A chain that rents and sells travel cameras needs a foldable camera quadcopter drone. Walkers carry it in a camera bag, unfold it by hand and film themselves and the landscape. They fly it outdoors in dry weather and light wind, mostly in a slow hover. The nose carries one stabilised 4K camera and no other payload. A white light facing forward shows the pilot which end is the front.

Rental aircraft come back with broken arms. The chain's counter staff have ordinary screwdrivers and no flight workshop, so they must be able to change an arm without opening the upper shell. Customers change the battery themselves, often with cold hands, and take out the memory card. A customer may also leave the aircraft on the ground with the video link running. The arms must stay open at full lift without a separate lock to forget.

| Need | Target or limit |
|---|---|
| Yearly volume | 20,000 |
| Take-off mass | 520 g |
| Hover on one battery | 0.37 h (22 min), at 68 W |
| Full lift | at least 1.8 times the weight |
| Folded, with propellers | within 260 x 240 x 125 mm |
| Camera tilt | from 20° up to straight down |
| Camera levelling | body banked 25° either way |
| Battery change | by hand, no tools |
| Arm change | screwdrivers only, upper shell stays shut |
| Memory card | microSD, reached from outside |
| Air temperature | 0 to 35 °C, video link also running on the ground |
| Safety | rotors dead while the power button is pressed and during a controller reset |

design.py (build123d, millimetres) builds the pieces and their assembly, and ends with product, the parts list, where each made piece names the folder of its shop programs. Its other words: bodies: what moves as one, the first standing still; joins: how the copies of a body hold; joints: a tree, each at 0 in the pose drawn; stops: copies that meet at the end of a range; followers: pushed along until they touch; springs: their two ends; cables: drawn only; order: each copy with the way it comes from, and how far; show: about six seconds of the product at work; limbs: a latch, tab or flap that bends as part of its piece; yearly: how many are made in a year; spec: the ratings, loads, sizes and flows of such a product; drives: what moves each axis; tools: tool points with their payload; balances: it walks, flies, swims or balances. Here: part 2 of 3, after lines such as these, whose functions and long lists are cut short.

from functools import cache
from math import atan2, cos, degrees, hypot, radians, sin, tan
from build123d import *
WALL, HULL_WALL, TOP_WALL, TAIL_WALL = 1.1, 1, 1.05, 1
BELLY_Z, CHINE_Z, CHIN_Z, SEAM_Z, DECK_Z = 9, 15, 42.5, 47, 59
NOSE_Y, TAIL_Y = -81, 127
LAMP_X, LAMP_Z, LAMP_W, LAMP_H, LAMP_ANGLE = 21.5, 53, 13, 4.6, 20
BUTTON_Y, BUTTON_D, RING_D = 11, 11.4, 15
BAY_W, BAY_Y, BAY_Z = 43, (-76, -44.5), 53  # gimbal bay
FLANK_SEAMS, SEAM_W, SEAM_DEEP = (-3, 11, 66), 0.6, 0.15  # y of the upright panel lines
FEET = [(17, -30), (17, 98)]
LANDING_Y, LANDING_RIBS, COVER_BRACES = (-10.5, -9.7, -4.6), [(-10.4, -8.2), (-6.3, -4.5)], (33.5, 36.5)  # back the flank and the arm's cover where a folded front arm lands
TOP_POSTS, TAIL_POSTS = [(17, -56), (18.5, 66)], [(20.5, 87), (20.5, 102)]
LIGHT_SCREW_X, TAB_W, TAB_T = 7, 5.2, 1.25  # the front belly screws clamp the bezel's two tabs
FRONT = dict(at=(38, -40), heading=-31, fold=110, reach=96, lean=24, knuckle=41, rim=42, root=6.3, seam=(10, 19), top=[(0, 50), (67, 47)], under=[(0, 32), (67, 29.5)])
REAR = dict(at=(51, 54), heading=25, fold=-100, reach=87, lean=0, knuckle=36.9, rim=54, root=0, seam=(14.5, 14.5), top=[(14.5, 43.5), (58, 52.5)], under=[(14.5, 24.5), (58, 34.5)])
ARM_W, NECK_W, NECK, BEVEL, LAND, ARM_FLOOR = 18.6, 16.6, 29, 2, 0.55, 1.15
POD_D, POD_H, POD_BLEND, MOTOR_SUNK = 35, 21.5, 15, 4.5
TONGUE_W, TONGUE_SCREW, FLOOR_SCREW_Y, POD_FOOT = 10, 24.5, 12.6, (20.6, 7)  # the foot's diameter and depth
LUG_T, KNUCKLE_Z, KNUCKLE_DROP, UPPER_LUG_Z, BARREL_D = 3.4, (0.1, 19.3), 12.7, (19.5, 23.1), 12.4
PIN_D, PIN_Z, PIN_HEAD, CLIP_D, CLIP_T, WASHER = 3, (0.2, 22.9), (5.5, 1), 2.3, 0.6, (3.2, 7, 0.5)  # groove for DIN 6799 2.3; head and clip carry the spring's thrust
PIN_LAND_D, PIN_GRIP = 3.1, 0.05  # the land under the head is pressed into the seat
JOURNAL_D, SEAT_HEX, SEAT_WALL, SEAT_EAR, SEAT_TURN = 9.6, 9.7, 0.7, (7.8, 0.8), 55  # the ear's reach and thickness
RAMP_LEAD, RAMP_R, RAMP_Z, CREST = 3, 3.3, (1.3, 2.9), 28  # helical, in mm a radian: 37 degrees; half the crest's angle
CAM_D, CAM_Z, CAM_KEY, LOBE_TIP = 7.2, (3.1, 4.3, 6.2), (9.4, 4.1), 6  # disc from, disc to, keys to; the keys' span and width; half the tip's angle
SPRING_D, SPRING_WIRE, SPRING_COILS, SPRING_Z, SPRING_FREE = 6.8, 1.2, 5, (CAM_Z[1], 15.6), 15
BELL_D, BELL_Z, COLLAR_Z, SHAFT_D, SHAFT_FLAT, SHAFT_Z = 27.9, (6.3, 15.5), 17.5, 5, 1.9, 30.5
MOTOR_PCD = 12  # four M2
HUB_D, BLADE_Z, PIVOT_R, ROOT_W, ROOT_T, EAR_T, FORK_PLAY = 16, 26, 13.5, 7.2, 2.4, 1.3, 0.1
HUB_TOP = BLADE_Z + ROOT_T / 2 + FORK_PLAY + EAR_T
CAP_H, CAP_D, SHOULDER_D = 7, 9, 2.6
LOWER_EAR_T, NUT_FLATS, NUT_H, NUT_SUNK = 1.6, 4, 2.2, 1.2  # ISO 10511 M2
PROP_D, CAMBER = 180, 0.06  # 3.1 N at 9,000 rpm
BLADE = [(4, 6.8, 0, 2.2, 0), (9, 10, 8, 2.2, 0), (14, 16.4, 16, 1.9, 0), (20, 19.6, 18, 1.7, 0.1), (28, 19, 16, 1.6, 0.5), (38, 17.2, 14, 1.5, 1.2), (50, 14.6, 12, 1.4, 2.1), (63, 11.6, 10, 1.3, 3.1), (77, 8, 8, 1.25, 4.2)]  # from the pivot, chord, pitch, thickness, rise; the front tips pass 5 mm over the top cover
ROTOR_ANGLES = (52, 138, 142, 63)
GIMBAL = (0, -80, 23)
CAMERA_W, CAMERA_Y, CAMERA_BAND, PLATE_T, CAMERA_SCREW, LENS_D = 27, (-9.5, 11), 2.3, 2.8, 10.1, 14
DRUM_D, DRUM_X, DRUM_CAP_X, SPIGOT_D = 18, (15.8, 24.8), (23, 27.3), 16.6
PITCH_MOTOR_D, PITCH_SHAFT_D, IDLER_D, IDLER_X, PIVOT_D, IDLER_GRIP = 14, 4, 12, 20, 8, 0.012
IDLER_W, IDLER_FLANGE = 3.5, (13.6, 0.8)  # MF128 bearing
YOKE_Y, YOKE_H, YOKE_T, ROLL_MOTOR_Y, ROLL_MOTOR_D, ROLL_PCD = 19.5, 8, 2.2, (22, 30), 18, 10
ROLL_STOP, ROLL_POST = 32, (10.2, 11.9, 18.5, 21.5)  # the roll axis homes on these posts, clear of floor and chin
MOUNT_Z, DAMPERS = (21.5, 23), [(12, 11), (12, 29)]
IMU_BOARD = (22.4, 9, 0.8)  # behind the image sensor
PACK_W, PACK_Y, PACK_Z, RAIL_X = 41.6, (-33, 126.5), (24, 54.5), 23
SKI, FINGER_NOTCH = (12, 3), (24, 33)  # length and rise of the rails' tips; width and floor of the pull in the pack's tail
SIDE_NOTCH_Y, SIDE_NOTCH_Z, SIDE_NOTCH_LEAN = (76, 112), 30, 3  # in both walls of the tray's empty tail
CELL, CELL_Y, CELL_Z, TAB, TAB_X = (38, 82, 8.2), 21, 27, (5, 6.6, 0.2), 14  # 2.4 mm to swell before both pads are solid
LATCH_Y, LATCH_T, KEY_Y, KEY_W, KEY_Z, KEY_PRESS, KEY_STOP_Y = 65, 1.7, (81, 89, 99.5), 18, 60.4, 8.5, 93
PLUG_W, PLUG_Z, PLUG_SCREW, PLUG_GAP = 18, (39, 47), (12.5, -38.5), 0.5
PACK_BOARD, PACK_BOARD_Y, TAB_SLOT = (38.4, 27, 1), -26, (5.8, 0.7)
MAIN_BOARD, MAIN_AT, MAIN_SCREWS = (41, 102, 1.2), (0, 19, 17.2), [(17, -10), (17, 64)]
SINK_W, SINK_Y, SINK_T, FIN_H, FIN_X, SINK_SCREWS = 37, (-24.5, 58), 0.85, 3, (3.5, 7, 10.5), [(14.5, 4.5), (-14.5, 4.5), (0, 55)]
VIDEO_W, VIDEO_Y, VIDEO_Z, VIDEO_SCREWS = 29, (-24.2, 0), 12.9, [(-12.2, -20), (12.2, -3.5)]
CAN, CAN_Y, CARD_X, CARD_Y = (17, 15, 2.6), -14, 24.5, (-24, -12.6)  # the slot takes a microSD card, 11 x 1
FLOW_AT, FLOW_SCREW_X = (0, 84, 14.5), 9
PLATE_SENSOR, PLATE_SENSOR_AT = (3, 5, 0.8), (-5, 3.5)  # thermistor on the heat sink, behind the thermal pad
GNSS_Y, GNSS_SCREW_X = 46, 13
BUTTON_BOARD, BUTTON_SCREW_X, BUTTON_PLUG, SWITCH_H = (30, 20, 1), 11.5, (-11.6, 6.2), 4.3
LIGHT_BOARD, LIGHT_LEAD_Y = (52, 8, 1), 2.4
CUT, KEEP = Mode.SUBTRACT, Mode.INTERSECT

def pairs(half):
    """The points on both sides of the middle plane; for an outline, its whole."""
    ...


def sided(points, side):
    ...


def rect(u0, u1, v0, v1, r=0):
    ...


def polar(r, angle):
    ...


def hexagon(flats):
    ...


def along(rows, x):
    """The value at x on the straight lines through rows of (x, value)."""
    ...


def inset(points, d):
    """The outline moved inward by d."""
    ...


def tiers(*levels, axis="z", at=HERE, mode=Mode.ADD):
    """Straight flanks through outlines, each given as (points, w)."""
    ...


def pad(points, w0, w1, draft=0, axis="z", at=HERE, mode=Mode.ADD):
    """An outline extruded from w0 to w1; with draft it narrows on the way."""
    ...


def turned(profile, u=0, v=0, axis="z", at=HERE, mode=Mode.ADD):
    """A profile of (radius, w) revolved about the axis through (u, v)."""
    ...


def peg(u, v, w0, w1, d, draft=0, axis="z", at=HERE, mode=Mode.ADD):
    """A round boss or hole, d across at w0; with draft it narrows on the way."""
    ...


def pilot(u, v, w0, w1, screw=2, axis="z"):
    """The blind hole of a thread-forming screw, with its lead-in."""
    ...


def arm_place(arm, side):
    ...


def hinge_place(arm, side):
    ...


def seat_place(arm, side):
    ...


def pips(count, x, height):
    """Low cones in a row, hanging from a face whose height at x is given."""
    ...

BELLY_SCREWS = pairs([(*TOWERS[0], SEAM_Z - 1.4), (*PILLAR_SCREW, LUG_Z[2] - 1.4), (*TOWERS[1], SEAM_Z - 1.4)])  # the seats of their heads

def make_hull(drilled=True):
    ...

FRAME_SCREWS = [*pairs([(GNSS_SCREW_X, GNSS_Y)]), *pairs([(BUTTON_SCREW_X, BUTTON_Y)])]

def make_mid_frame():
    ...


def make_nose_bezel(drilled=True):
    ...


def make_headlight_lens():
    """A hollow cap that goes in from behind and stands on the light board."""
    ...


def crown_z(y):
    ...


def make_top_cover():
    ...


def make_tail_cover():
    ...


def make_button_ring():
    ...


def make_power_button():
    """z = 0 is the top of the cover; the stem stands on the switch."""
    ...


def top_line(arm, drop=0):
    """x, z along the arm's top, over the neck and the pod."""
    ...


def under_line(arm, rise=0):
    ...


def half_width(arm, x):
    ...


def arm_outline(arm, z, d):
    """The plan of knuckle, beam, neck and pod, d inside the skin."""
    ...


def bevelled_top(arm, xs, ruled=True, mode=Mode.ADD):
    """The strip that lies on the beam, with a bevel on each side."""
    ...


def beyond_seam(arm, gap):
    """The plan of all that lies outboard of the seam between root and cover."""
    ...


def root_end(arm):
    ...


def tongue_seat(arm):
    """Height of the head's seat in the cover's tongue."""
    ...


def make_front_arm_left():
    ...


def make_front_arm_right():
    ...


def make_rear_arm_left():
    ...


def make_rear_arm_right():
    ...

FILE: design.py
def tongue(arm, gap):
    x, w = arm["reach"] - NECK, TONGUE_W / 2 + gap
    return [(x - 0.5, -w), (x + 9.5 + gap, -w, w - 0.5), (x + 9.5 + gap, w, w - 0.5), (x - 0.5, w)]


def make_arm_cover(arm):
    end, x = arm["reach"] - NECK, arm["reach"] - TONGUE_SCREW
    with BuildPart() as cover:
        bevelled_top(arm, (arm["seam"][0], end - 0.1))
        pad(beyond_seam(arm, 0.2), 15, 60, mode=KEEP)
        add(pad(tongue(arm, 0), 15, 60, mode=Mode.PRIVATE) & pad([*top_line(arm), *reversed(top_line(arm, BEVEL))], -9, 9, axis="y", mode=Mode.PRIVATE))
        tiers(*[(rect(2.8 - half_width(arm, u), half_width(arm, u) - 2.8, along(top_line(arm), u) - 3, along(top_line(arm), u) - 1.25), u) for u in (root_end(arm) + 2, end - 2)], axis="x", mode=CUT)
        z = tongue_seat(arm)
        add(peg(x, 0, z + 6, z - 1, 5.6, 0.6, mode=Mode.PRIVATE) - pad([*top_line(arm, 0.5), (130, 62), (-12, 62)], -9, 9, axis="y", mode=Mode.PRIVATE))
        peg(x, 0, z, z + 6, 3.5, mode=CUT)
        peg(x, 0, z - 2, z, 1.9, mode=CUT)
        for side in (1, -1):  # lips, bonded into the channel, make the beam a closed box
            a, b = root_end(arm) + 1.5, end - 4
            tiers(*[(rect(side * (half_width(arm, x) - 2.3), side * (half_width(arm, x) - WALL - 0.12), along(top_line(arm), x) - 3.5, along(top_line(arm), x) - 1.5), x) for x in (a, b)], axis="x")
        for x in COVER_BRACES * (arm is FRONT):
            w, z = half_width(arm, x) - 2, along(top_line(arm), x)
            pad(rect(x - 0.55, x + 0.55, -w, w), z - 1, z - 3.2, 1)
    return cover.part


@cache
def make_front_arm_cover_left():
    return make_arm_cover(FRONT)


def make_front_arm_cover_right():
    return mirror(make_front_arm_cover_left(), Plane.XZ)


def make_rear_arm_cover():
    return make_arm_cover(REAR)


def make_pod_rim(arm):
    reach, z, start = arm["reach"], arm["rim"], arm["reach"] - POD_D / 2
    with BuildPart() as rim:
        loft([arm_outline(arm, z - BEVEL, 0), arm_outline(arm, z - BEVEL + LAND, 0), arm_outline(arm, z, BEVEL - 0.3)], ruled=True)
        pad(rect(-20, start, -25, 25), 15, 60, mode=CUT)
        bevelled_top(arm, [reach - NECK + k * (NECK - POD_D / 2) / 3 for k in range(4)], ruled=False)
        pad(tongue(arm, 0.1), 15, 60, mode=CUT)
        peg(reach, 0, z - 1, z - BEVEL - 1.1, POD_D - 4.2)
        peg(reach, 0, z - 5, z + 1, BELL_D + 1.1, mode=CUT)
    return rim.part


def make_front_pod_rim():
    return make_pod_rim(FRONT)


def make_rear_pod_rim():
    return make_pod_rim(REAR)


def make_pod_floor():
    r, foot, low = POD_D / 2 - 0.4, POD_FOOT[0] / 2, -POD_FOOT[1]
    with BuildPart() as floor:
        turned([(0, low), (foot - 1.2, low), (foot - 0.2, low + 1), (foot, -2), (r - 1.3, -2), (r, -0.6), (r, 0), (r - 0.95, 0), (r - 0.95, 1), (r - 1.95, 1), (r - 2.05, -0.95), (foot - 1, -0.95), (foot - 1.2, low + 1.4), (foot - 1.6, low + 1), (0, low + 1)])
        for side in (1, -1):
            peg(0, side * FLOOR_SCREW_Y, -1.1, 0, 5.6)
            peg(0, side * FLOOR_SCREW_Y, -3, 1, 1.9, mode=CUT)
            peg(0, side * FLOOR_SCREW_Y, -3, -1.2, 3.5, mode=CUT)
    return floor.part


def lobes(half, z, foot, bore, outside):
    """Two lobes on a ring, 2 x half degrees wide at their tips at z; their helical flanks run to the height foot."""
    sector = lambda a: [polar(2, -a), polar(12, -a), polar(12, a), polar(2, a)]
    with BuildPart() as ring:
        for a in (0, 180):
            tiers((sector(half), z), (sector(half + degrees(abs(foot - z) / RAMP_LEAD)), foot), at=Rot(0, 0, a))
        turned([(bore / 2, 0), (outside / 2, 0), (outside / 2, 5), (bore / 2, 5)], mode=KEEP)
    return ring.part


def make_cam_seat():
    reach, low = SEAT_EAR[0], -LUG_T - SEAT_EAR[1]
    with BuildPart() as seat:
        pad(hexagon(SEAT_HEX + 0.01), low, 0, 0.55)
        pad([(-3.5, -3), (-3.5, 3), (-reach - 2, 1.8, 1.8), (-reach - 2, -1.8, 1.8)], low, -LUG_T)
        peg(0, 0, 0, RAMP_Z[0], JOURNAL_D)
        add(lobes(CREST, RAMP_Z[1], RAMP_Z[0], 2 * RAMP_R, JOURNAL_D))
        pad(hexagon(SEAT_HEX - 2 * SEAT_WALL), low, -0.5, 0.55, mode=CUT)
        peg(0, 0, -1, PIN_Z[0], SEAT_HEX - 2 * SEAT_WALL - 0.2, mode=CUT)
        peg(0, 0, 0, RAMP_Z[1], PIN_LAND_D - PIN_GRIP, mode=CUT)
        peg(-reach, 0, low, -LUG_T, 1.9, mode=CUT)
    return seat.part


LOBE_Z = RAMP_Z[1] - RAMP_LEAD * radians(SEAT_TURN - CREST - LOBE_TIP)  # the tips, with the arm open


def make_hinge_cam():
    (z0, z1, z2), (span, w), bore = CAM_Z, CAM_KEY, SPRING_D + 0.2
    with BuildPart() as cam:
        turned([(bore / 2, z0), (span / 2, z0), (span / 2, z2 - 0.3), (span / 2 - 0.3, z2), (bore / 2, z2)])
        add(lobes(LOBE_TIP, LOBE_Z, z0, bore, span))
        pad(pairs([(w / 2, 0), (w / 2, z2 - 0.4), (w / 2 - 0.4, z2)]), -span, span, axis="x", mode=KEEP)
        peg(0, 0, z0, z1, CAM_D)
        peg(0, 0, z0, z1, PIN_D + 0.1, mode=CUT)
    return cam.part


def make_hinge_spring():
    r, length = SPRING_D / 2, SPRING_Z[1] - SPRING_Z[0]
    with BuildPart() as spring:
        turned([(r - SPRING_WIRE, 0), (r, 0), (r, length), (r - SPRING_WIRE, length)])
    return spring.part


CLIP_Z = SPRING_Z[1] + WASHER[2]
GROOVE_Z = (CLIP_Z - 0.05, CLIP_Z + CLIP_T)


def pin_profile(groove=True):
    r, (z0, z1), (d, t) = PIN_D / 2, PIN_Z, PIN_HEAD
    neck = [(r, GROOVE_Z[0]), (CLIP_D / 2, GROOVE_Z[0]), (CLIP_D / 2, GROOVE_Z[1]), (r, GROOVE_Z[1])]
    return [(0, z0 - t), (d / 2, z0 - t), (d / 2, z0), (PIN_LAND_D / 2, z0), (PIN_LAND_D / 2, RAMP_Z[0]), (r, RAMP_Z[0] + 0.3), *neck * groove, (r, z1 - 0.5), (r - 0.4, z1), (0, z1)]


def make_hinge_pin():
    with BuildPart() as pin:
        turned(pin_profile())
    return pin.part


def make_hinge_clip():
    """DIN 6799 2.3."""
    with BuildPart() as clip:
        turned([(CLIP_D / 2, 0), (3, 0), (3, CLIP_T), (CLIP_D / 2, CLIP_T)])
        pad([(0, -0.95), (1.4, -0.95), (3.2, -1.6), (3.2, 1.6), (1.4, 0.95), (0, 0.95)], 0, CLIP_T, mode=CUT)
    return clip.part


# ---------------------------------------------------------------- motors and propellers

def make_motor_base():
    with BuildPart() as base:
        turned([(2.2, 0), (12.6, 0), (12.6, 1.2), (8.2, 1.6), (8.2, 4.4), (4.6, 4.4), (4.6, 12.6), (3.5, 12.6), (3.5, 9.6), (3, 9.6), (3, 4.6), (3.5, 4.6), (3.5, 0.6), (2.2, 0.6)])
        for a in range(45, 360, 90):
            peg(*polar(MOTOR_PCD / 2, a), 0, 4, 2, mode=CUT)
        pad(rect(-13, -8.3, -2.6, 2.6), 0, 2, mode=CUT)  # the three leads leave here
    return base.part


@cache
def make_motor_stator():
    with BuildPart() as stator:
        with BuildSketch(Plane.XY.offset(8)):
            Circle(11)
            Circle(10.2, mode=CUT)
            with PolarLocations(10.6, 12, 15):
                Rectangle(2, 1.3, mode=CUT)
            with PolarLocations(7.9, 12):
                Rectangle(5.2, 1.4)
            Circle(5.6)
            Circle(4.6, mode=CUT)
        extrude(amount=4)
    return stator.part


def make_motor_windings():
    with BuildPart() as coils:
        for a in range(0, 360, 30):
            tiers((rect(-1.35, 1.35, 6.9, 13.1, 1.2), 5.8), (rect(-2.2, 2.2, 6.1, 13.8, 1.9), 9.8), axis="x", at=Rot(0, 0, a))
        turned([(5.7, 6.2), (7, 6.2), (7, 7.4), (5.7, 7.4)])
        add(make_motor_stator(), mode=CUT)
    return coils.part


def make_ring(bore, outside, width):
    with BuildPart() as ring:
        turned([(bore / 2, 0), (outside / 2, 0), (outside / 2, width), (bore / 2, width)])
    return ring.part


def make_motor_bell():
    r, (z0, z1) = BELL_D / 2, BELL_Z
    with BuildPart() as bell:
        turned([(r - 1, z0), (r, z0), (r, z1 - 0.9), (r - 0.9, z1), (r - 2, z1), (r - 2, z1 - 1.4), (r - 1, z1 - 1.4)])
        turned([(0, 0.9), (1.48, 0.9), (1.48, 12.65), (2.3, 12.65), (2.3, 14.2), (6.2, 14.2), (6.2, 15.8), (7, 15.8), (7, COLLAR_Z - 0.3), (6.7, COLLAR_Z), (SHAFT_D / 2, COLLAR_Z), (SHAFT_D / 2, SHAFT_Z - 0.4), (SHAFT_D / 2 - 0.4, SHAFT_Z), (0, SHAFT_Z)])
        with PolarLocations(0, 9):
            with Locations((9.1, 0, z1 - 0.75)):
                Box(6.6, 1.3, 1)  # spokes
        with PolarLocations(0, 14):
            with Locations((12.2, 0, 10)):
                Box(1.8, 3.9, 5.5)  # magnets
        pad(rect(SHAFT_FLAT, 4, -3, 3), COLLAR_Z + 1, SHAFT_Z, mode=CUT)
        peg(0, 0, SHAFT_Z, SHAFT_Z - 7.5, 2.5, mode=CUT)
    return bell.part


FORK = (BLADE_Z - ROOT_T / 2 - FORK_PLAY, BLADE_Z + ROOT_T / 2 + FORK_PLAY)
FORK_X, NUT_Z = PIVOT_R - ROOT_W / 2 - 0.9, FORK[0] - LOWER_EAR_T


def make_propeller_hub():
    tip, low = PIVOT_R + 4.2, BLADE_Z - 5.6
    with BuildPart() as hub:
        pad(pairs([(3, -6.2), (tip, -3.6, 3.7), (tip, 3.6, 3.7), (3, 6.2)]), HUB_TOP, low, 1)
        for side in (1, -1):
            pad(sided([(6, low - 0.5), (tip + 1, low - 0.5), (tip + 1, NUT_Z), (FORK_X + 1.5, NUT_Z)], side), -9, 9, axis="y", mode=CUT)
            peg(side * PIVOT_R, 0, NUT_Z + 0.5, NUT_Z - NUT_SUNK, 6.7, 2)
            turned([(2.35, HUB_TOP), (3.3, HUB_TOP), (3.15, HUB_TOP + 0.3), (2.45, HUB_TOP + 0.3)], side * PIVOT_R, 0)  # ring round the screw's head
        turned([(0, COLLAR_Z), (5.8, COLLAR_Z), (5.9, low - 0.6), (HUB_D / 2 - 0.7, low - 0.5), (HUB_D / 2 - 0.15, low + 0.3), (HUB_D / 2, HUB_TOP), (0, HUB_TOP)])
        turned([(4.3, HUB_TOP), (6.5, HUB_TOP), (6.3, low + 1), (4.5, low + 1)], mode=CUT)
        r, waist = SHAFT_D / 2 + 0.03, (COLLAR_Z + HUB_TOP) / 2
        bore = turned([(0, COLLAR_Z), (r + 0.35, COLLAR_Z), (r + 0.05, COLLAR_Z + 0.3), (r, waist), (r + 0.05, HUB_TOP), (0, HUB_TOP)], mode=Mode.PRIVATE)
        add(bore - pad([(SHAFT_FLAT + 0.08, COLLAR_Z + 1.2), (4, COLLAR_Z + 1.2), (4, HUB_TOP), (SHAFT_FLAT + 0.09, HUB_TOP), (SHAFT_FLAT + 0.03, waist)], -3, 3, axis="y", mode=Mode.PRIVATE), mode=CUT)
        for side in (1, -1):
            pad(sided(rect(FORK_X, tip + 1, *FORK), side), -9, 9, axis="y", mode=CUT)
            peg(side * PIVOT_R, 0, NUT_Z, HUB_TOP, SHOULDER_D + 0.1, mode=CUT)
            pad(hexagon(NUT_FLATS + 0.1), NUT_Z, NUT_Z - NUT_SUNK, at=Pos(side * PIVOT_R, 0, 0), mode=CUT)
    return hub.part


CAP_SEAT, CAP_SOCKET, CAP_BORE, CAP_HOLE = 5.4, 3.5, 5.2, 2.7
CAP_OUTSIDE = [(CAP_D / 2 - 0.5, CAP_H), (CAP_D / 2, CAP_H - 0.4), (HUB_D / 2 - 0.2, 1.5), (HUB_D / 2 - 0.2, 0)]


def make_propeller_cap():
    with BuildPart() as cap:
        turned([(CAP_BORE / 2, CAP_H), *CAP_OUTSIDE, (CAP_BORE / 2, 0), (CAP_BORE / 2, CAP_SOCKET), (CAP_HOLE / 2, CAP_SOCKET), (CAP_HOLE / 2, CAP_SEAT), (CAP_BORE / 2, CAP_SEAT)])
    return cap.part


def camber(x):
    """The rise of the aerofoil's middle; it fades with the pitch toward the root and the tip."""
    chord, pitch = (along([(row[0], row[k]) for row in BLADE], x) for k in (1, 2))
    return CAMBER * chord * min(pitch / 12, 1)


def blade_section(x):
    """The upper and the lower line of one aerofoil, both from the leading edge at -y to the trailing edge."""
    chord, pitch, thick, rise = (along([(row[0], row[k]) for row in BLADE], x) for k in (1, 2, 3, 4))
    lines = []
    for way in (1, -1):
        line = []
        for k in range(9):
            u = (1 + cos(radians(22.5 * k))) / 2
            y, bulge = (0.5 - u) * chord * cos(radians(pitch)), 4 * u * (1 - u)
            line.append(Vector(x, y, rise - y * tan(radians(pitch)) + camber(x) * bulge + way * thick / 2 * abs(bulge) ** 0.3 * (0.85 + 0.3 * u)))
        lines.append(Edge.make_spline(line, parameters=list(range(9))))
    return lines


def aerofoil():
    root, tip = BLADE[0][0], BLADE[-1][0]
    return loft([Face(Wire(blade_section(root + k * (tip - root) / 14))) for k in range(15)])


def make_blade(count):
    """A clockwise blade with so many pips."""
    w, tip = ROOT_W / 2, PROP_D / 2 - PIVOT_R
    with BuildPart() as blade:
        aerofoil()
        add(pad(rect(tip - 5, tip + 5, -9, 9), -5, 10, mode=Mode.PRIVATE) - peg(tip - 5, 0, -5, 10, 10, mode=Mode.PRIVATE), mode=CUT)  # round tip
        pad([(-w, -w, w - 0.1), (5.2, -w), (5.2, w), (-w, w, w - 0.1)], -ROOT_T / 2, ROOT_T / 2)
        peg(0, 0, -2, 2, SHOULDER_D + 0.2, mode=CUT)
        pips(count, 11, lambda x: camber(x) - 1)
    return blade.part


def make_blade_cw():
    return make_blade(1)


def make_blade_ccw():
    return mirror(make_blade(2), Plane.XZ)


# The shoulder lies in both ears; the lock nut is drawn up until the blade just swings, and needs no preload
BLADE_SCREW = dict(shoulder=HUB_TOP - NUT_Z - 0.6, thread=NUT_H + 1.4, head=4.4, high=1.5, socket=1.5, deep=1)


def blade_screw_profile(thread_d):
    s = BLADE_SCREW
    r, end = s["head"] / 2, -s["shoulder"] - s["thread"]
    return [(0, end), (thread_d / 2 - 0.2, end), (thread_d / 2, end + 0.3), (thread_d / 2, -s["shoulder"]), (SHOULDER_D / 2, -s["shoulder"]), (SHOULDER_D / 2, 0), (r, 0), (r, 0.5), (r - 0.35, 1.05), (r - 1, s["high"]), (0, s["high"])]


def make_blade_nut():
    """ISO 10511 M2."""
    with BuildPart() as nut:
        pad(hexagon(NUT_FLATS), 0, 1.6)
        turned([(0, 1.6), (1.9, 1.6), (1.6, NUT_H), (0, NUT_H)])
        peg(0, 0, 0, NUT_H, 2, mode=CUT)
    return nut.part


def make_blade_screw():
    with BuildPart() as screw:
        turned(blade_screw_profile(2))
        pad(hexagon(BLADE_SCREW["socket"]), BLADE_SCREW["high"], BLADE_SCREW["high"] - BLADE_SCREW["deep"], mode=CUT)
    return screw.part


# ---------------------------------------------------------------- camera and gimbal

CAMERA_SCREWS = [(u * CAMERA_SCREW, v * CAMERA_SCREW) for u in (1, -1) for v in (1, -1)]
SENSOR_Y, IMU_Y, SENSOR_SCREW_X, NECK_X = 4.8, 5.8, 9, 15.3
IMU_LEAD = (-4.5, 1.5)  # x of the lead's four pads, and their pitch
ROLL_SCREWS = [polar(ROLL_PCD / 2, a) for a in (90, 210, 330)]


def camera_outline(d):
    return inset(rect(-CAMERA_W / 2, CAMERA_W / 2, -CAMERA_W / 2, CAMERA_W / 2, 4.2), d)


def shaft_hole(side):
    """The glued seat of the pivot, and on the left of the pitch motor's flatted shaft."""
    with BuildPart() as hole:
        peg(0, 0, side * 11.8, side * 16, (PITCH_SHAFT_D if side > 0 else PIVOT_D) + 0.06, axis="x")
        if side > 0:
            pad(rect(-3, 3, 1.53, 3), 11, 16, axis="x", mode=CUT)
    return hole.part


def make_camera_housing():
    y0, y1 = CAMERA_Y
    with BuildPart() as room:
        tiers((camera_outline(WALL), y0), (camera_outline(WALL + 0.25), y1 - 2.5), (camera_outline(WALL + 1.5), y1 - WALL), axis="y")
        for u, v in CAMERA_SCREWS:
            pad(rect(u * 0.83, u * 1.4, v * 0.83, v * 1.4, 1.6), y1, y0, 0.55, axis="y", mode=CUT)
        for x in (SENSOR_SCREW_X, -SENSOR_SCREW_X):
            peg(x, 0, y1, IMU_Y + IMU_BOARD[2], 3.7, 1, axis="y", mode=CUT)
    with BuildPart() as housing:
        pad(camera_outline(0), y0, y0 + CAMERA_BAND, 0.7, axis="y")
        tiers((camera_outline(SEAM_DEEP), y0), (camera_outline(0.4), y1 - 2), (camera_outline(2.2), y1), axis="y")  # the seam behind the band is a step
        for side in (1, -1):
            peg(0, 0, side * 12.8, side * NECK_X, 12, 2, axis="x")
        pad(rect(2.4, 6, 9.2, 11.4, 0.5), -12, -17.8, 1, axis="x")  # lands on the yoke before a hand can twist the cable off
        add(room.part, mode=CUT)
        add(shaft_hole(-1), mode=CUT)
        add(shaft_hole(1), mode=CUT)
        for u, v in CAMERA_SCREWS:
            pilot(u, v, y0, y0 + 9, 1.7, "y")
        for x in (SENSOR_SCREW_X, -SENSOR_SCREW_X):
            pilot(x, 0, IMU_Y + IMU_BOARD[2], y1 - 0.6, 1.7, "y")
    return housing.part


def plate_pockets():
    """Behind the face, between the lens and the screws."""
    y0, floor = CAMERA_Y[0], CAMERA_Y[0] - PLATE_T + 1.2
    with BuildPart() as pockets:
        pad(rect(-12.2, 12.2, -7, 7), y0, floor, 1, axis="y")
        pad(rect(-7, 7, -11, 11), y0, floor, 1, axis="y")
        peg(0, 0, floor, y0, LENS_D + 2.9, 1, axis="y", mode=CUT)
    return pockets.part


def make_camera_plate():
    y0, face, r = CAMERA_Y[0], CAMERA_Y[0] - PLATE_T, LENS_D / 2
    with BuildPart() as plate:
        tiers((camera_outline(0), y0), (camera_outline(0.05), face + 1), (camera_outline(1), face), axis="y")
        turned([(0, face - 0.7), (r + 2, face - 0.7), (r + 2.4, face + 0.1), (0, face + 0.1)], axis="y")
        add(plate_pockets(), mode=CUT)
        for side in (1, -1):  # locating lips
            pad(rect(-6, 6, side * 11.2, side * 12.2), y0, y0 + 1.2, axis="y")
        turned([(0, face - 1), (r + 1.5, face - 1), (r + 0.15, face + 0.8), (r + 0.15, y0 + 1), (0, y0 + 1)], axis="y", mode=CUT)
        for u, v in CAMERA_SCREWS:
            peg(u, v, face - 1, y0 - 1.2, 3.5, axis="y", mode=CUT)
            peg(u, v, face, y0, 1.9, axis="y", mode=CUT)
    return plate.part


def make_camera_module():
    """Sensor board, M12 x 0.5 holder and lens barrel."""
    face, r = CAMERA_Y[0] - PLATE_T, LENS_D / 2
    with BuildPart() as module:
        pad(rect(-11.2, 11.2, -7.5, 7.5, 1), SENSOR_Y, SENSOR_Y + 1, axis="y")
        pad(rect(-6.8, 6.8, -6.8, 6.8, 1), SENSOR_Y, 1.5, axis="y")
        turned([(0, 1.5), (6, 1.5), (6, -6), (r, -6), (r, face + 0.5), (r - 0.7, face + 0.5), (r - 1, face + 1), (5, face + 1.1), (4.2, face + 1.3), (4.2, face + 1.52), (4.6, face + 1.72), (4.6, face + 2.6), (0, face + 2.6)], axis="y")
        for x in (SENSOR_SCREW_X, -SENSOR_SCREW_X):
            peg(x, 0, SENSOR_Y, SENSOR_Y + 1, 1.9, axis="y", mode=CUT)
    return module.part


def make_imu_board():
    return make_slab(*IMU_BOARD, 1, pairs([(SENSOR_SCREW_X, 0)]), 1.9)

def make_camera_glass():
    with BuildPart() as glass:
        with Locations((0, CAMERA_Y[0] - PLATE_T + 10.6, 0)):
            Sphere(10)
        peg(0, 0, -20, CAMERA_Y[0] - PLATE_T + 2.6, 9.2, axis="y", mode=KEEP)
    return glass.part


def yoke_casting(stock):
    """The die casting, with that much metal left in the two seats."""
    x0, x1 = DRUM_X
    with BuildPart() as yoke:
        outline = [(x0, 4), (x0 + YOKE_T, 4), (x0 + YOKE_T, ROLL_MOTOR_Y[0], 4), (-x0 - YOKE_T, ROLL_MOTOR_Y[0], 4), (-x0 - YOKE_T, 4), (-x0, 4), (-x0, YOKE_Y, 1.8), (x0, YOKE_Y, 1.8)]
        tiers((inset(outline, 0.25), -YOKE_H / 2), (outline, 0), (inset(outline, 0.25), YOKE_H / 2))
        peg(0, 0, YOKE_Y, ROLL_MOTOR_Y[0], 15, axis="y")
        for side in (1, -1):
            turned([(0, side * x0), (IDLER_D / 2 + 0.5, side * x0), (DRUM_D / 2 - 0.6, side * (x0 + 0.5)), (DRUM_D / 2, side * (x0 + 1.1)), (DRUM_D / 2, side * (DRUM_CAP_X[0] - 0.1)), (SPIGOT_D / 2, side * (DRUM_CAP_X[0] - 0.1)), (SPIGOT_D / 2, side * (x1 - 0.3)), (SPIGOT_D / 2 - 0.3, side * x1), (0, side * x1)], axis="x")
            pad(rect(5, 10, -1.2, 1.2), side * (x1 + 1), side * 20.6, 3, axis="x", mode=CUT)  # way of the cable
        peg(0, 0, x1, x0 - 1, PITCH_MOTOR_D - 2 * stock, 2 * bool(stock), axis="x", mode=CUT)
        peg(0, 0, -x1, -IDLER_X, IDLER_FLANGE[0] + 0.7, 2, axis="x", mode=CUT)
        peg(0, 0, -IDLER_X, 1 - x0, IDLER_D - (2 * stock or IDLER_GRIP), 3 * bool(stock), axis="x", mode=CUT)
        for u, v in [] if stock else ROLL_SCREWS:
            peg(u, v, YOKE_Y - 1, ROLL_MOTOR_Y[0], 1.8, axis="y", mode=CUT)
    return yoke.part


def make_gimbal_yoke():
    return yoke_casting(0)


def make_drum_cap():
    (x0, x1), r = DRUM_CAP_X, DRUM_D / 2
    with BuildPart() as cap:
        turned([(SPIGOT_D / 2 + 0.05, x0), (r + 0.3, x0), (r + 0.25, x1 - 1.5), (r - 1.25, x1), (r - 1.9, x1), (r - 2.1, x1 - 0.2), (0.7, x1 - 0.2), (0, x1 - 0.5), (0, x1 - 1.4), (SPIGOT_D / 2 - 0.6, x1 - 1.4), (SPIGOT_D / 2 + 0.05, x1 - 2)], axis="x")
        pad(rect(7, 10, -1.2, 1.2), x0 - 1, x1 - 2.2, axis="x", mode=CUT)  # way of the cable
    return cap.part


def make_pitch_stator():
    r, (x0, x1) = PITCH_MOTOR_D / 2 - 0.02, DRUM_X
    with BuildPart() as stator:
        turned([(r - 0.6, x0 + 0.6), (r, x0 + 0.6), (r, x1), (r + 0.7, x1), (r + 0.7, x1 + 0.6), (0, x1 + 0.6), (0, x1 - 1), (2, x1 - 1), (2, x1 - 3), (r - 0.6, x1 - 3)], axis="x")
    return stator.part


def make_pitch_rotor():
    x0, x1 = DRUM_X
    with BuildPart() as rotor:
        turned([(0, 11.6), (1.6, 11.6), (PITCH_SHAFT_D / 2, 12), (PITCH_SHAFT_D / 2, NECK_X), (3, NECK_X), (3, x0 + 0.8), (6.1, x0 + 0.8), (6.1, x1 - 3.05), (1.97, x1 - 3.05), (1.97, x1 - 1.05), (0, x1 - 1.05)], axis="x")
        pad(rect(-3, 3, 1.5, 3), 11, NECK_X, axis="x", mode=CUT)
    return rotor.part


IDLER_FACE = -IDLER_X - IDLER_FLANGE[1]


def make_idler_outer():
    with BuildPart() as ring:
        turned([(4.85, IDLER_FACE + IDLER_W), (IDLER_D / 2, IDLER_FACE + IDLER_W), (IDLER_D / 2, -IDLER_X), (IDLER_FLANGE[0] / 2, -IDLER_X), (IDLER_FLANGE[0] / 2, IDLER_FACE), (4.85, IDLER_FACE)], axis="x")
    return ring.part


def make_idler_inner():
    with BuildPart() as ring:
        turned([(PIVOT_D / 2, IDLER_FACE + IDLER_W), (4.8, IDLER_FACE + IDLER_W), (4.8, IDLER_FACE), (PIVOT_D / 2, IDLER_FACE)], axis="x")
    return ring.part


PIVOT_L, PIVOT_HEAD_D, PIVOT_HEAD_T, PIVOT_BORE = 8.8, 9.2, 0.8, 6.5  # the plugs of both camera leads pass end first; the slit sleeve goes round the leads afterwards
PIVOT_OUTSIDE = [(PIVOT_D / 2 - 0.3, PIVOT_L), (PIVOT_D / 2, PIVOT_L - 0.5), (PIVOT_D / 2, 0), (PIVOT_HEAD_D / 2, 0), (PIVOT_HEAD_D / 2, -PIVOT_HEAD_T)]


def make_camera_pivot():
    with BuildPart() as pivot:
        turned([(PIVOT_BORE / 2, PIVOT_L), *PIVOT_OUTSIDE, (PIVOT_BORE / 2, -PIVOT_HEAD_T)])
    return pivot.part


def make_pivot_sleeve():
    with BuildPart() as sleeve:
        add(make_ring(PIVOT_BORE - 1, PIVOT_BORE, PIVOT_L + PIVOT_HEAD_T + 0.6))
        pad(rect(0, PIVOT_BORE, -0.1, 0.1), 0, 2 * PIVOT_L, mode=CUT)
    return sleeve.part


def make_roll_stator():
    (y0, y1), r = ROLL_MOTOR_Y, ROLL_MOTOR_D / 2
    with BuildPart() as stator:
        turned([(0, y1), (r, y1), (r, y1 - 1.5), (r - 1.6, y1 - 1.5), (r - 1.6, y0 + 3.55), (1.5, y0 + 3.55), (1.5, y1 - 1), (0, y1 - 1)], axis="y")
        for u, v in ROLL_SCREWS:
            peg(u, v, y1, y1 - 3.6, 1.6, axis="y", mode=CUT)
    return stator.part


def make_roll_rotor():
    (y0, y1), r = ROLL_MOTOR_Y, ROLL_MOTOR_D / 2
    with BuildPart() as rotor:
        turned([(0, y0), (r - 0.4, y0), (r, y0 + 0.4), (r, y1 - 1.8), (r - 1.3, y1 - 1.8), (r - 1.3, y0 + 3.5), (1.47, y0 + 3.5), (1.47, y1 - 1.05), (0, y1 - 1.05)], axis="y")
        for u, v in ROLL_SCREWS:
            peg(u, v, y0, y0 + 3.4, 1.6, axis="y", mode=CUT)
    return rotor.part


def make_gimbal_mount():
    y, (z0, z1) = ROLL_MOTOR_Y[1], MOUNT_Z
    with BuildPart() as mount:
        pad([(-8.2, z0), (-7.6, -7.6, 7), (7.6, -7.6, 7), (8.2, z0)], y, y + 3, axis="y")
        pad([(y, z0 + 1), (y + 2.6, z0 + 1), (y + 2.2, -9), (y, -9)], -10, 10, axis="x", mode=KEEP)
        pad(rect(-16.5, 16.5, DAMPERS[0][1] - 4.5, DAMPERS[1][1] + 4.5, 4), z1, z0)
        for side in (1, -1):
            tiers((sided(rect(6.6, 7.8, y - 9, y + 0.5), side), z0), (sided(rect(6.75, 7.65, y - 0.5, y + 0.5), side), z0 - 12))  # gussets
            add(pad(sided(rect(*ROLL_POST), side), z0, 9, 0.7, mode=Mode.PRIVATE) - pad(rect(-30, 30, 0, 40), YOKE_H / 2, -20, at=Rot(0, -side * ROLL_STOP, 0), mode=Mode.PRIVATE))
        pad(rect(-5.5, 5.5, 12, 24, 2), z0 - 1, z1 + 1, mode=CUT)
        for u, v in pairs(DAMPERS):
            turned([(0, z0 - 1), (1.6, z0 - 1), (1.6, z1 - 0.3), (1.9, z1), (0, z1)], u, v, mode=CUT)
        for u, v in ROLL_SCREWS:
            peg(u, v, y - 1, y + 4, 1.8, axis="y", mode=CUT)
            peg(u, v, y + 1.9, y + 4, 3.6, axis="y", mode=CUT)
    return mount.part


def make_damper():
    """Its tail is for pulling the upper head through the bay's roof."""
    z0, z1, z2, z3 = *MOUNT_Z, BAY_Z - GIMBAL[2], BAY_Z + WALL - GIMBAL[2]
    with BuildPart() as damper:
        turned([(0.6, z0 - 1.2), (1.5, z0 - 1.2), (2.3, z0), (1.55, z0), (1.55, z1), (2.8, z1), (3.7, z1 + 2), (3.7, z2 - 2), (2.8, z2), (1.55, z2), (1.55, z3), (2.3, z3), (0.8, z3 + 1.6), (0.7, z3 + 7), (0, z3 + 7), (0, z2 - 0.7), (2.6, z2 - 2.3), (2.6, z1 + 2.3), (0.6, z1 + 1)])
    return damper.part


# ---------------------------------------------------------------- battery and electronics

PACK_WALL, BULKHEAD_Y = 1, CELL_Y + CELL[1] / 2 + 0.1  # the bulkhead shuts the cells' room


def pack_outline(d):
    return inset(rect(-PACK_W / 2, PACK_W / 2, *PACK_Y, 2), d)


def socket_notch(mode=Mode.ADD):
    return pad(pairs([(PLUG_W / 2 + 0.4, SEAM_Z + 1), (PLUG_W / 2 + 0.2, PLUG_Z[0] - 0.1)]), PACK_Y[0] - 1, PACK_Y[0] + 2, axis="y", mode=mode)


def cell_stops(z0, z1, mode=Mode.ADD):
    """In tray and lid alike: a barrier between the cells and their board, and a stop beside each row of tabs."""
    y, inner, outer = CELL_Y - CELL[1] / 2, TAB_X - TAB[0] / 2 - 1, TAB_X + TAB[0] / 2 + 0.5
    for x0, x1 in ((-inner, inner), (outer, PACK_W / 2 - 0.4), (0.4 - PACK_W / 2, -outer)):
        pad(rect(x0, x1, y - 1.4, y), z0, z1, 0.52, mode=mode)


def finger_notch(mode=Mode.ADD):
    """A fingertip goes in here and pulls on the lid's end wall."""
    w, z = FINGER_NOTCH
    return pad(pairs([(w / 2 + 0.5, SEAM_Z + 1), (w / 2, z, 5)]), PACK_Y[1] - 2, PACK_Y[1] + 1, axis="y", mode=mode)


def side_notches(mode=Mode.ADD):
    """To save weight; their leaning edges ride past the hull's ribs."""
    (y0, y1), z, lean = SIDE_NOTCH_Y, SIDE_NOTCH_Z, SIDE_NOTCH_LEAN
    return pad([(y0, SEAM_Z + 1), (y0 + lean, z, 5), (y1 - lean, z, 5), (y1, SEAM_Z + 1)], -30, 30, axis="x", mode=mode)


def make_battery_tray():
    floor, board = PACK_Z[0] + PACK_WALL, PACK_BOARD_Y
    with BuildPart() as room:
        pad(pack_outline(PACK_WALL), SEAM_Z, floor, 0.6)
        for side in (1, -1):  # the board's slots
            for y0, y1 in ((board - 1.5, board - 0.05), (board + PACK_BOARD[2] + 0.05, board + 2.5)):
                pad(sided(rect(17.6, 22, y0, y1), side), floor - 0.5, SEAM_Z - 3, 0.52, mode=CUT)
        cell_stops(floor - 0.5, SEAM_Z, CUT)
        pad(rect(-22, 22, BULKHEAD_Y, BULKHEAD_Y + 1.3), floor - 0.5, SEAM_Z, 0.52, mode=CUT)
    with BuildPart() as tray:
        pad(pack_outline(0), SEAM_Z, PACK_Z[0], 0.6)
        add(room.part, mode=CUT)
        socket_notch(CUT)
        finger_notch(CUT)
        side_notches(CUT)
        top = PACK_Z[1] - PACK_WALL - (KEY_STOP_Y - LATCH_Y - 0.5) * tan(radians(KEY_PRESS))
        with BuildPart():  # the pressed key lands on this wall
            pad(rect(-21, 21, KEY_STOP_Y - 1.35, KEY_STOP_Y + 0.2), floor - 0.5, top, 0.52)
            pad(pairs([(20.3, floor - 0.5), (20.3, floor + 4), (KEY_W / 2 - 2, floor + 6), (KEY_W / 2 - 4, top)]), KEY_STOP_Y - 2, KEY_STOP_Y + 1, axis="y", mode=KEEP)
        for y0, y1 in ((BULKHEAD_Y + 4, KEY_STOP_Y - 3.5), (KEY_STOP_Y + 2.5, PACK_Y[1] - 4)):  # to save weight
            pad(rect(-18, 18, y0, y1, 3), floor + 0.5, PACK_Z[0] - 0.5, mode=CUT)
    return tray.part


def key(wall):
    """The latch key, with its lead-in toward the nose."""
    w, (y0, y1, y2), foot = KEY_W / 2 - wall, KEY_Y, PACK_Z[1] - 0.5 - wall
    body = pad(rect(-w, w, y0 - 1, y2 - wall), foot, KEY_Z - wall, 1.5, mode=Mode.PRIVATE)
    return body - pad([(y0 - 2, foot), (y0 - 0.7 + 0.6 * wall, foot), (y1 + 0.5 * wall, KEY_Z - wall), (y1, KEY_Z + 1), (y0 - 2, KEY_Z + 1)], -12, 12, axis="x", mode=Mode.PRIVATE)


def under_ski(side, mode=Mode.ADD):
    """The room under a rail's raised tip."""
    y, (length, rise) = PACK_Y[0] + 2, SKI
    return pad([(y - 1, SEAM_Z), (y + length, SEAM_Z), (y, SEAM_Z + rise), (y - 1, SEAM_Z + rise)], side * PACK_W / 2, side * 30, axis="x", mode=mode)


def make_battery_lid():
    top, (y0, y1) = PACK_Z[1], PACK_Y
    with BuildPart() as lid:
        pad(pack_outline(0), SEAM_Z, top, 1)
        with BuildPart():  # rails, whose raised tips ride up onto the hull's ribs
            pad(pairs([(RAIL_X - 1, y0 + 2), (RAIL_X, y0 + 6), (RAIL_X, y1 - 2.5), (PACK_W / 2 - 1, y1 - 1)]), SEAM_Z, SEAM_Z + 5)
            pad([(y0, SEAM_Z), (y1, SEAM_Z), (y1, SEAM_Z + 1.2), (y0 + 2 + SKI[0], SEAM_Z + 1.2), (y0 + 2, SEAM_Z + SKI[1] + 1.1), (y0, SEAM_Z + SKI[1] + 1.1)], -30, 30, axis="x", mode=KEEP)
            for side in (1, -1):
                under_ski(side, CUT)
        pad(rect(-19, 19, y1 - 1.4, y1 - 0.2), top - 0.5, DECK_Z - WALL - 0.4, 1)
        add(key(0))
        pad(pack_outline(PACK_WALL), SEAM_Z, top - PACK_WALL, 1, mode=CUT)
        pad(rect(-FINGER_NOTCH[0] / 2 - 1, FINGER_NOTCH[0] / 2 + 1, y1 - 1.9, y1 - 0.5), top - 0.5, SEAM_Z, 0.6)  # the pull
        cell_stops(top - 0.5, SEAM_Z)
        add(key(PACK_WALL), mode=CUT)
        w, end = KEY_W / 2 + 0.3, KEY_Y[2] + 0.3
        pad(rect(-20.1, 20.1, BULKHEAD_Y, BULKHEAD_Y + 1.1), top - 0.5, SEAM_Z + 0.1, 0.6)
        pad(rect(-w, w, BULKHEAD_Y + 0.5, KEY_Y[0] - 0.5), top - 0.5, top - LATCH_T)  # the latch's spring
        pad(rect(-16, 16, end + 5, y1 - 5, 3), top + 0.5, top - 2, mode=CUT)  # to save weight
        pad([(-w - 1.2, LATCH_Y), (-w, LATCH_Y), (-w, end), (w, end), (w, LATCH_Y), (w + 1.2, LATCH_Y), (w + 1.2, end + 1.2), (-w - 1.2, end + 1.2)], top - 2, top + 0.5, mode=CUT)
        for side in (1, -1):  # tongues that locate it for the weld
            for y, length in ((y0 + 2, 3.3), (68, 6), (114, 6)):
                pad(sided(rect(PACK_W / 2 - 2.2, PACK_W / 2 - 0.5, y, y + length), side), top - 0.5, SEAM_Z, 0.6)
                pad(sided(rect(PACK_W / 2 - 2.1, PACK_W / 2 - 1.1, y + 0.1, y + length - 0.1), side), SEAM_Z, SEAM_Z - 1.3)
    return lid.part


def make_slab(w, length, t, r=0, holes=(), d=2.2):
    with BuildPart() as slab:
        with BuildSketch():
            RectangleRounded(w, length, r) if r else Rectangle(w, length)
            for hole in holes:
                with Locations(hole):
                    Circle(d / 2, mode=CUT)
        extrude(amount=t)
    return slab.part


CELL_PAD, THERMAL_PAD = (30, 70, 3), (*CAN[:2], 1.5)  # squeezed by 35 and 13 per cent
PACK_BOARD_Z = PACK_Z[0] + PACK_WALL + PACK_BOARD[1] / 2
CELL_HEIGHTS = [CELL_Z + (k + 0.5) * CELL[2] for k in range(3)]
TAB_SLOTS = [(x, PACK_BOARD_Z - z - (TAB_SLOT[1] - TAB[2]) / 2) for z in CELL_HEIGHTS for x in (-TAB_X, TAB_X)]  # on the upright board, whose y points down
MAIN_HOLES = [(x, y - MAIN_AT[1]) for x, y in pairs(MAIN_SCREWS)]


def make_cell():
    """A pouch with its two flat tabs; the middle one of the three lies upside down."""
    (w, length, t), y = TAB, -CELL[1] / 2
    with BuildPart() as cell:
        pad(rect(-CELL[0] / 2, CELL[0] / 2, y, -y, 1), -CELL[2] / 2, CELL[2] / 2)
        for x in (TAB_X, -TAB_X):
            pad(rect(x - w / 2, x + w / 2, y - length, y), -t / 2, t / 2)
    return cell.part


def make_cell_pad():
    return make_slab(*CELL_PAD, 3)


def make_thermal_pad():
    return make_slab(*THERMAL_PAD, 2)


def make_main_board():
    return make_slab(*MAIN_BOARD, 2, MAIN_HOLES)


def make_battery_board():
    with BuildPart() as board:
        with BuildSketch():
            RectangleRounded(*PACK_BOARD[:2], 1)
            with Locations(*TAB_SLOTS):
                SlotOverall(*TAB_SLOT, mode=CUT)
        extrude(amount=PACK_BOARD[2])
    return board.part


def make_button_board():
    return make_slab(*BUTTON_BOARD, 1, pairs([(BUTTON_SCREW_X, 0)]), 2)


def make_light_board():
    return make_slab(*LIGHT_BOARD, 1, pairs([(LIGHT_SCREW_X, 0)]))


def sink_section():
    """x, z of the extrusion: a plate that shuts the hatch from outside, with six fins in the rotors' wash."""
    w, z0, t = SINK_W / 2, BELLY_Z - SINK_T, SINK_T / 2
    fins = [(x + u, z) for x in sorted((*FIN_X, *(-x for x in FIN_X))) for u, z in ((-t, z0), (-t, z0 - FIN_H), (t, z0 - FIN_H), (t, z0))]
    return [(-w, BELLY_Z), (-w, z0), *fins, (w, z0), (w, BELLY_Z)]


def make_heat_sink():
    with BuildPart() as sink:
        pad(sink_section(), *SINK_Y, axis="y")
        for x, y in SINK_SCREWS:
            peg(x, y, BELLY_Z - SINK_T, BELLY_Z, 2, mode=CUT)
    return sink.part


COAX_X, COAX_Y = 5, -3  # the antennas' sockets under the video module, with the camera's between them


def make_video_module():
    """Its can faces down, onto the thermal pad; the card holder looks out through the left chine."""
    w, (y0, y1), (c0, c1), z = VIDEO_W / 2, VIDEO_Y, CARD_Y, VIDEO_Z
    with BuildPart() as module:
        pad([(-w, y0, 1), (CARD_X, y0), (CARD_X, c1 + 0.2), (w, c1 + 0.2), (w, y1, 1), (-w, y1, 1)], z, z + 1)
        pad(rect(-CAN[0] / 2, CAN[0] / 2, CAN_Y - CAN[1] / 2, CAN_Y + CAN[1] / 2, 1), z, z - CAN[2])
        pad(rect(CARD_X - 13.5, CARD_X, y0, c1 + 0.2), z, z - 1.6)
        pad(rect(CARD_X - 13, CARD_X, c0 + 0.1, c1 - 0.1), z - 0.3, z - 1.4, mode=CUT)
        pad(rect(-2.8, 2.8, COAX_Y - 1.2, COAX_Y + 1.2), z, z - 1.1)
        for x in (COAX_X, -COAX_X):
            peg(x, COAX_Y, z, z - 1.3, 2)
        for x, y in VIDEO_SCREWS:
            peg(x, y, z, z + 1, 1.9, mode=CUT)
    return module.part


BLADE_X = (-6, -2, 2, 6)  # minus, pack present, thermistor, plus


def make_contact_block():
    (z0, z1), (x, y) = PLUG_Z, PLUG_SCREW
    with BuildPart() as block:
        pad(rect(-PLUG_W / 2, PLUG_W / 2, y - 3, PACK_Y[0] - PLUG_GAP), z0, z1)
        pad(rect(-x - 2.8, x + 2.8, y - 3, y + 3, 1), z0, z0 + 1.4)
        for u in BLADE_X:
            tiers(*((rect(u - w, u + w, z0 + e, z1 - e), PACK_Y[0] + v) for v, w, e in ((-1, 0.4, 1.5), (3.8, 0.4, 1.5), (5, 0.12, 2.5))), axis="y")
            pad(rect(u - 0.4, u + 0.4, y - 1, y + 2), z0 - 3, z0)  # solder tags
        for u in (x, -x):
            peg(u, y, z0, z1, 2.2, mode=CUT)
    return block.part


def make_battery_socket():
    z0, z1 = PLUG_Z
    with BuildPart() as socket:
        pad(rect(-PLUG_W / 2, PLUG_W / 2, PACK_Y[0], PACK_BOARD_Y), z0, z1 - 0.1)
        for u in BLADE_X:
            tiers(*((rect(u - w, u + w, z0 + e, z1 - e), PACK_Y[0] + v) for v, w, e in ((0, 1.1, 0.7), (1, 0.5, 1.1), (5.6, 0.5, 1.1))), axis="y", mode=CUT)  # slots with lead-ins
    return socket.part


def make_module(w, length, screw_x, *blocks):
    """A bought board with two screw holes, and the cans or chips on it as (width, length, z0, z1)."""
    with BuildPart() as module:
        pad(rect(-w / 2, w / 2, -length / 2, length / 2, 1.5), 0, 1)
        for u, v, z0, z1 in blocks:
            pad(rect(-u / 2, u / 2, -v / 2, v / 2, 1), z0, z1)
        for x in (screw_x, -screw_x):
            peg(x, 0, 0, 1, 1.9, mode=CUT)
    return module.part


def make_switch_body():
    with BuildPart() as body:
        pad(rect(-3, 3, -3, 3), 0, 3.5)
        for y in (-2.25, 2.25):
            pad(rect(-4.5, 4.5, y - 0.35, y + 0.35), 0, 0.3)
        peg(0, 0, 2.45, 3.5, 3.6, mode=CUT)
    return body.part


def make_switch_plunger():
    with BuildPart() as plunger:
        peg(0, 0, 2.7, SWITCH_H, 3.5)
    return plunger.part


def make_foot():
    with BuildPart() as foot:
        turned([(0, 0), (4, 0), (3.35, -3), (0, -3)])
    return foot.part


def make_screw(d, length, head, high, point=0, socket=0):
    """A pan-head screw with a cross recess, or a button head with a hexagon socket."""
    tip = [(0.1 * d, -length), (d / 2, point - length)] if point else [(0.38 * d, -length), (d / 2, 0.12 * d - length)]
    with BuildPart() as screw:
        turned([(0, -length), *tip, (d / 2, 0), (head / 2, 0), (head / 2, (0.2 if socket else 0.5) * high), (0.43 * head, (0.55 if socket else 0.8) * high), (0.28 * head, high), (0, high)])
        if socket:
            pad(hexagon(socket), high, 0.25 * high, mode=CUT)
        for a in [] if socket else (0, 90):
            pad([(-0.26 * head, high), (0, 0.2 * high), (0.26 * head, high)], -0.06 * head, 0.06 * head, axis="y", at=Rot(0, 0, a), mode=CUT)
    return screw.part


# ---------------------------------------------------------------- the aircraft

ARMS = [(FRONT, 1), (FRONT, -1), (REAR, 1), (REAR, -1)]
CORNERS = ["front left", "front right", "rear left", "rear right"]
CLOCKWISE, ANTICLOCKWISE = (0, 3), (1, 2)  # diagonal rotors turn the same way
UP = Rot(180, 0, 0)  # a screw that goes in from below
REARWARD, FORWARD = Rot(90, 0, 0), Rot(-90, 0, 0)  # a screw that points that way
arms = [arm_place(*a) for a in ARMS]
hinges = [hinge_place(*a) for a in ARMS]
seats = [seat_place(*a) for a in ARMS]
pods = [at * Pos(arm["reach"], 0, arm["rim"] - POD_H) for at, (arm, _) in zip(arms, ARMS)]
motors = [pod * Pos(0, 0, POD_H - MOTOR_SUNK) for pod in pods]
rotors = [Pos(motor.position) * Rot(0, 0, angle) for motor, angle in zip(motors, ROTOR_ANGLES)]
pivots = [[rotor * Rot(0, 0, a) * Pos(PIVOT_R, 0, BLADE_Z) for a in (0, 180)] for rotor in rotors]
gimbal = Pos(*GIMBAL)
button = Pos(0, BUTTON_Y, crown_z(BUTTON_Y))
switch = Pos(0, BUTTON_Y, DECK_Z + 1 + BUTTON_BOARD[2])
light_board = Pos(0, NOSE_Y - 0.1, LAMP_Z) * Rot(90, 0, 0)
pack_board = Pos(0, PACK_BOARD_Y, PACK_BOARD_Z) * Rot(-90, 0, 0)

if __name__ == "__main__":
    shell_screw, small_screw = make_screw(2, 6, 3.8, 1.66, 1.6), make_screw(1.7, 5, 3.2, 1.41, 1.36)
    motor_screw, gimbal_screw, cap_screw = make_screw(2, 5, 4, 1.6), make_screw(1.6, 5, 3.2, 1.3), make_screw(2.5, 8, 4.7, 1.5, socket=1.5)
    rear_cover, front_rim, rear_rim, pod_floor = make_rear_arm_cover(), make_front_pod_rim(), make_rear_pod_rim(), make_pod_floor()
    seat, cam, spring, pin = make_cam_seat(), make_hinge_cam(), make_hinge_spring(), make_hinge_pin()
    washer, clip, short_screw, nut, cell_pad = make_ring(*WASHER), make_hinge_clip(), make_screw(1.7, 4, 3.2, 1.41, 1.36), make_blade_nut(), make_cell_pad()
    base, stator, windings, bell, bearing = make_motor_base(), make_motor_stator(), make_motor_windings(), make_motor_bell(), make_ring(3, 7, 3)
    hub, cap, blade_cw, blade_ccw, blade_screw = make_propeller_hub(), make_propeller_cap(), make_blade_cw(), make_blade_ccw(), make_blade_screw()
    lens, drum_cap, damper, foot, cell, antenna = make_headlight_lens(), make_drum_cap(), make_damper(), make_foot(), make_cell(), make_slab(24, 7, 0.4, 1)
    assembly = Compound(children=[
        make_hull(),  # Hull-1
        make_mid_frame(),  # Mid frame-1
        make_top_cover(),  # Top cover-1
        make_tail_cover(),  # Tail cover-1
        make_nose_bezel(),  # Nose bezel-1
        *[Pos(side * LAMP_X, 0, LAMP_Z) * Rot(0, 90 - 90 * side, 0) * lens for side in (1, -1)],  # Headlight lens
        light_board * make_light_board(),  # Light board-1
        *[Pos(x, NOSE_Y - 0.1, LAMP_Z) * FORWARD * shell_screw for x in (LIGHT_SCREW_X, -LIGHT_SCREW_X)],  # Light screw
        button * make_button_ring(),  # Button ring-1
        button * make_power_button(),  # Power button-1
        Pos(0, BUTTON_Y, DECK_Z + 1) * make_button_board(),  # Button board-1
        switch * make_switch_body(),  # Switch body-1
        switch * make_switch_plunger(),  # Switch plunger-1
        Pos(0, GNSS_Y, DECK_Z + 1) * make_module(31, 24, GNSS_SCREW_X, (18, 18, 1, 5.5), (14, 14, -0.9, 0)),  # Satellite receiver-1
        *[Pos(x, y, DECK_Z + 2) * small_screw for x, y in FRAME_SCREWS],  # Deck screw
        *[Pos(x, y, DECK_Z - WALL) * UP * shell_screw for x, y in pairs(TOP_POSTS) + pairs(TAIL_POSTS)],  # Cover screw
        *[Pos(*at) * UP * make_screw(2, 7, 3.8, 1.66, 1.6) for at in BELLY_SCREWS],  # Belly screw
        *[Pos(x, y, 3) * foot for x, y in pairs(FEET)],  # Foot
        make_heat_sink(),  # Heat sink-1
        *[Pos(x, y, BELLY_Z - SINK_T) * UP * make_screw(1.7, 4.5, 3.2, 1.41, 1.36) for x, y in SINK_SCREWS],  # Sink screw
        Pos(0, CAN_Y, BELLY_Z) * make_thermal_pad(),  # Thermal pad-1
        Pos(*PLATE_SENSOR_AT, BELLY_Z) * make_slab(*PLATE_SENSOR),  # Plate sensor-1
        make_video_module(),  # Video module-1
        *[Pos(x, y, VIDEO_Z + 1) * make_screw(1.7, 4.5, 3.2, 1.41, 1.36) for x, y in VIDEO_SCREWS],  # Video screw
        Pos(*MAIN_AT) * make_main_board(),  # Main board-1
        *[Pos(x, y, MAIN_AT[2] + MAIN_BOARD[2]) * shell_screw for x, y in pairs(MAIN_SCREWS)],  # Board screw
        Pos(*FLOW_AT) * make_module(23, 15, FLOW_SCREW_X, (9, 10, -5, 0)),  # Flow sensor-1
        *[Pos(x, y, FLOW_AT[2] + 1) * small_screw for x, y in pairs([(FLOW_SCREW_X, FLOW_AT[1])])],  # Flow screw
        make_contact_block(),  # Contact block-1
        *[Pos(x, y, PLUG_Z[0] + 1.4) * shell_screw for x, y in pairs([PLUG_SCREW])],  # Contact screw
        arms[0] * make_front_arm_left(),  # Front arm left-1
        arms[1] * make_front_arm_right(),  # Front arm right-1
        arms[2] * make_rear_arm_left(),  # Rear arm left-1
        arms[3] * make_rear_arm_right(),  # Rear arm right-1
        arms[0] * make_front_arm_cover_left(),  # Front arm cover left-1
        arms[1] * make_front_arm_cover_right(),  # Front arm cover right-1
        *[at * rear_cover for at in arms[2:]],  # Rear arm cover
        *[at * front_rim for at in arms[:2]],  # Front pod rim
        *[at * rear_rim for at in arms[2:]],  # Rear pod rim
        *[at * pod_floor for at in pods],  # Pod floor
        *[at * Pos(0, y, -1.2) * UP * small_screw for at in pods for y in (FLOOR_SCREW_Y, -FLOOR_SCREW_Y)],  # Floor screw
        *[at * Pos(arm["reach"] - TONGUE_SCREW, 0, tongue_seat(arm)) * small_screw for at, (arm, _) in zip(arms, ARMS)],  # Tongue screw
        *[at * Pos(48, 0, along(under_line(FRONT, ARM_FLOOR), 48)) * Rot(0, 2.14, 0) * antenna for at in arms[:2]],  # Antenna
        *[at * seat for at in seats],  # Cam seat
        *[at * cam for at in hinges],  # Hinge cam
        *[at * Pos(0, 0, SPRING_Z[0]) * spring for at in hinges],  # Hinge spring
        *[at * pin for at in hinges],  # Hinge pin
        *[at * Pos(0, 0, SPRING_Z[1]) * washer for at in hinges],  # Hinge washer
        *[at * Pos(0, 0, CLIP_Z) * clip for at in hinges],  # Hinge clip
        *[at * Pos(-SEAT_EAR[0], 0, -LUG_T - SEAT_EAR[1]) * UP * short_screw for at in seats],  # Hinge screw
        *[at * base for at in motors],  # Motor base
        *[at * stator for at in motors],  # Motor stator
        *[at * windings for at in motors],  # Motor windings
        *[at * Pos(0, 0, z) * bearing for at in motors for z in (1.6, 9.6)],  # Motor bearing
        *[at * bell for at in rotors],  # Motor bell
        *[at * Pos(*polar(MOTOR_PCD / 2, a), -1.6) * UP * motor_screw for at in motors for a in range(45, 360, 90)],  # Motor screw
        *[at * hub for at in rotors],  # Propeller hub
        *[at * Pos(0, 0, HUB_TOP) * cap for at in rotors],  # Propeller cap
        *[at * Pos(0, 0, HUB_TOP + CAP_SEAT) * cap_screw for at in rotors],  # Cap screw
        *[at * blade_cw for k in CLOCKWISE for at in pivots[k]],  # Blade CW
        *[at * blade_ccw for k in ANTICLOCKWISE for at in pivots[k]],  # Blade CCW
        *[at * Pos(0, 0, HUB_TOP - BLADE_Z) * blade_screw for two in pivots for at in two],  # Blade screw
        *[at * Pos(0, 0, NUT_Z - BLADE_Z) * UP * nut for two in pivots for at in two],  # Blade nut
        gimbal * make_gimbal_mount(),  # Gimbal mount-1
        *[gimbal * Pos(x, y, 0) * damper for x, y in pairs(DAMPERS)],  # Damper
        gimbal * make_roll_stator(),  # Roll stator-1
        gimbal * make_roll_rotor(),  # Roll rotor-1
        *[gimbal * Pos(u, ROLL_MOTOR_Y[1] + 1.9, v) * FORWARD * gimbal_screw for u, v in ROLL_SCREWS],  # Mount screw
        gimbal * make_gimbal_yoke(),  # Gimbal yoke-1
        *[gimbal * Pos(u, YOKE_Y, v) * REARWARD * gimbal_screw for u, v in ROLL_SCREWS],  # Yoke screw
        gimbal * make_pitch_stator(),  # Pitch stator-1
        gimbal * make_pitch_rotor(),  # Pitch rotor-1
        gimbal * make_idler_outer(),  # Idler outer ring-1
        gimbal * make_idler_inner(),  # Idler inner ring-1
        gimbal * Pos(IDLER_FACE, 0, 0) * Rot(0, 90, 0) * make_camera_pivot(),  # Camera pivot-1
        gimbal * Pos(IDLER_FACE - PIVOT_HEAD_T - 0.3, 0, 0) * Rot(0, 90, 0) * make_pivot_sleeve(),  # Pivot sleeve-1
        *[gimbal * Rot(0, a, 0) * drum_cap for a in (0, 180)],  # Drum cap
        gimbal * make_camera_housing(),  # Camera housing-1
        gimbal * make_camera_module(),  # Camera module-1
        gimbal * make_camera_glass(),  # Camera glass-1
        gimbal * Pos(0, IMU_Y, 0) * FORWARD * make_imu_board(),  # IMU board-1
        *[gimbal * Pos(x, SENSOR_Y, 0) * REARWARD * small_screw for x in (SENSOR_SCREW_X, -SENSOR_SCREW_X)],  # Sensor screw
        gimbal * make_camera_plate(),  # Camera plate-1
        *[gimbal * Pos(u, CAMERA_Y[0] - 1.2, v) * REARWARD * small_screw for u, v in CAMERA_SCREWS],  # Camera screw
        make_battery_tray(),  # Battery tray-1
        make_battery_lid(),  # Battery lid-1
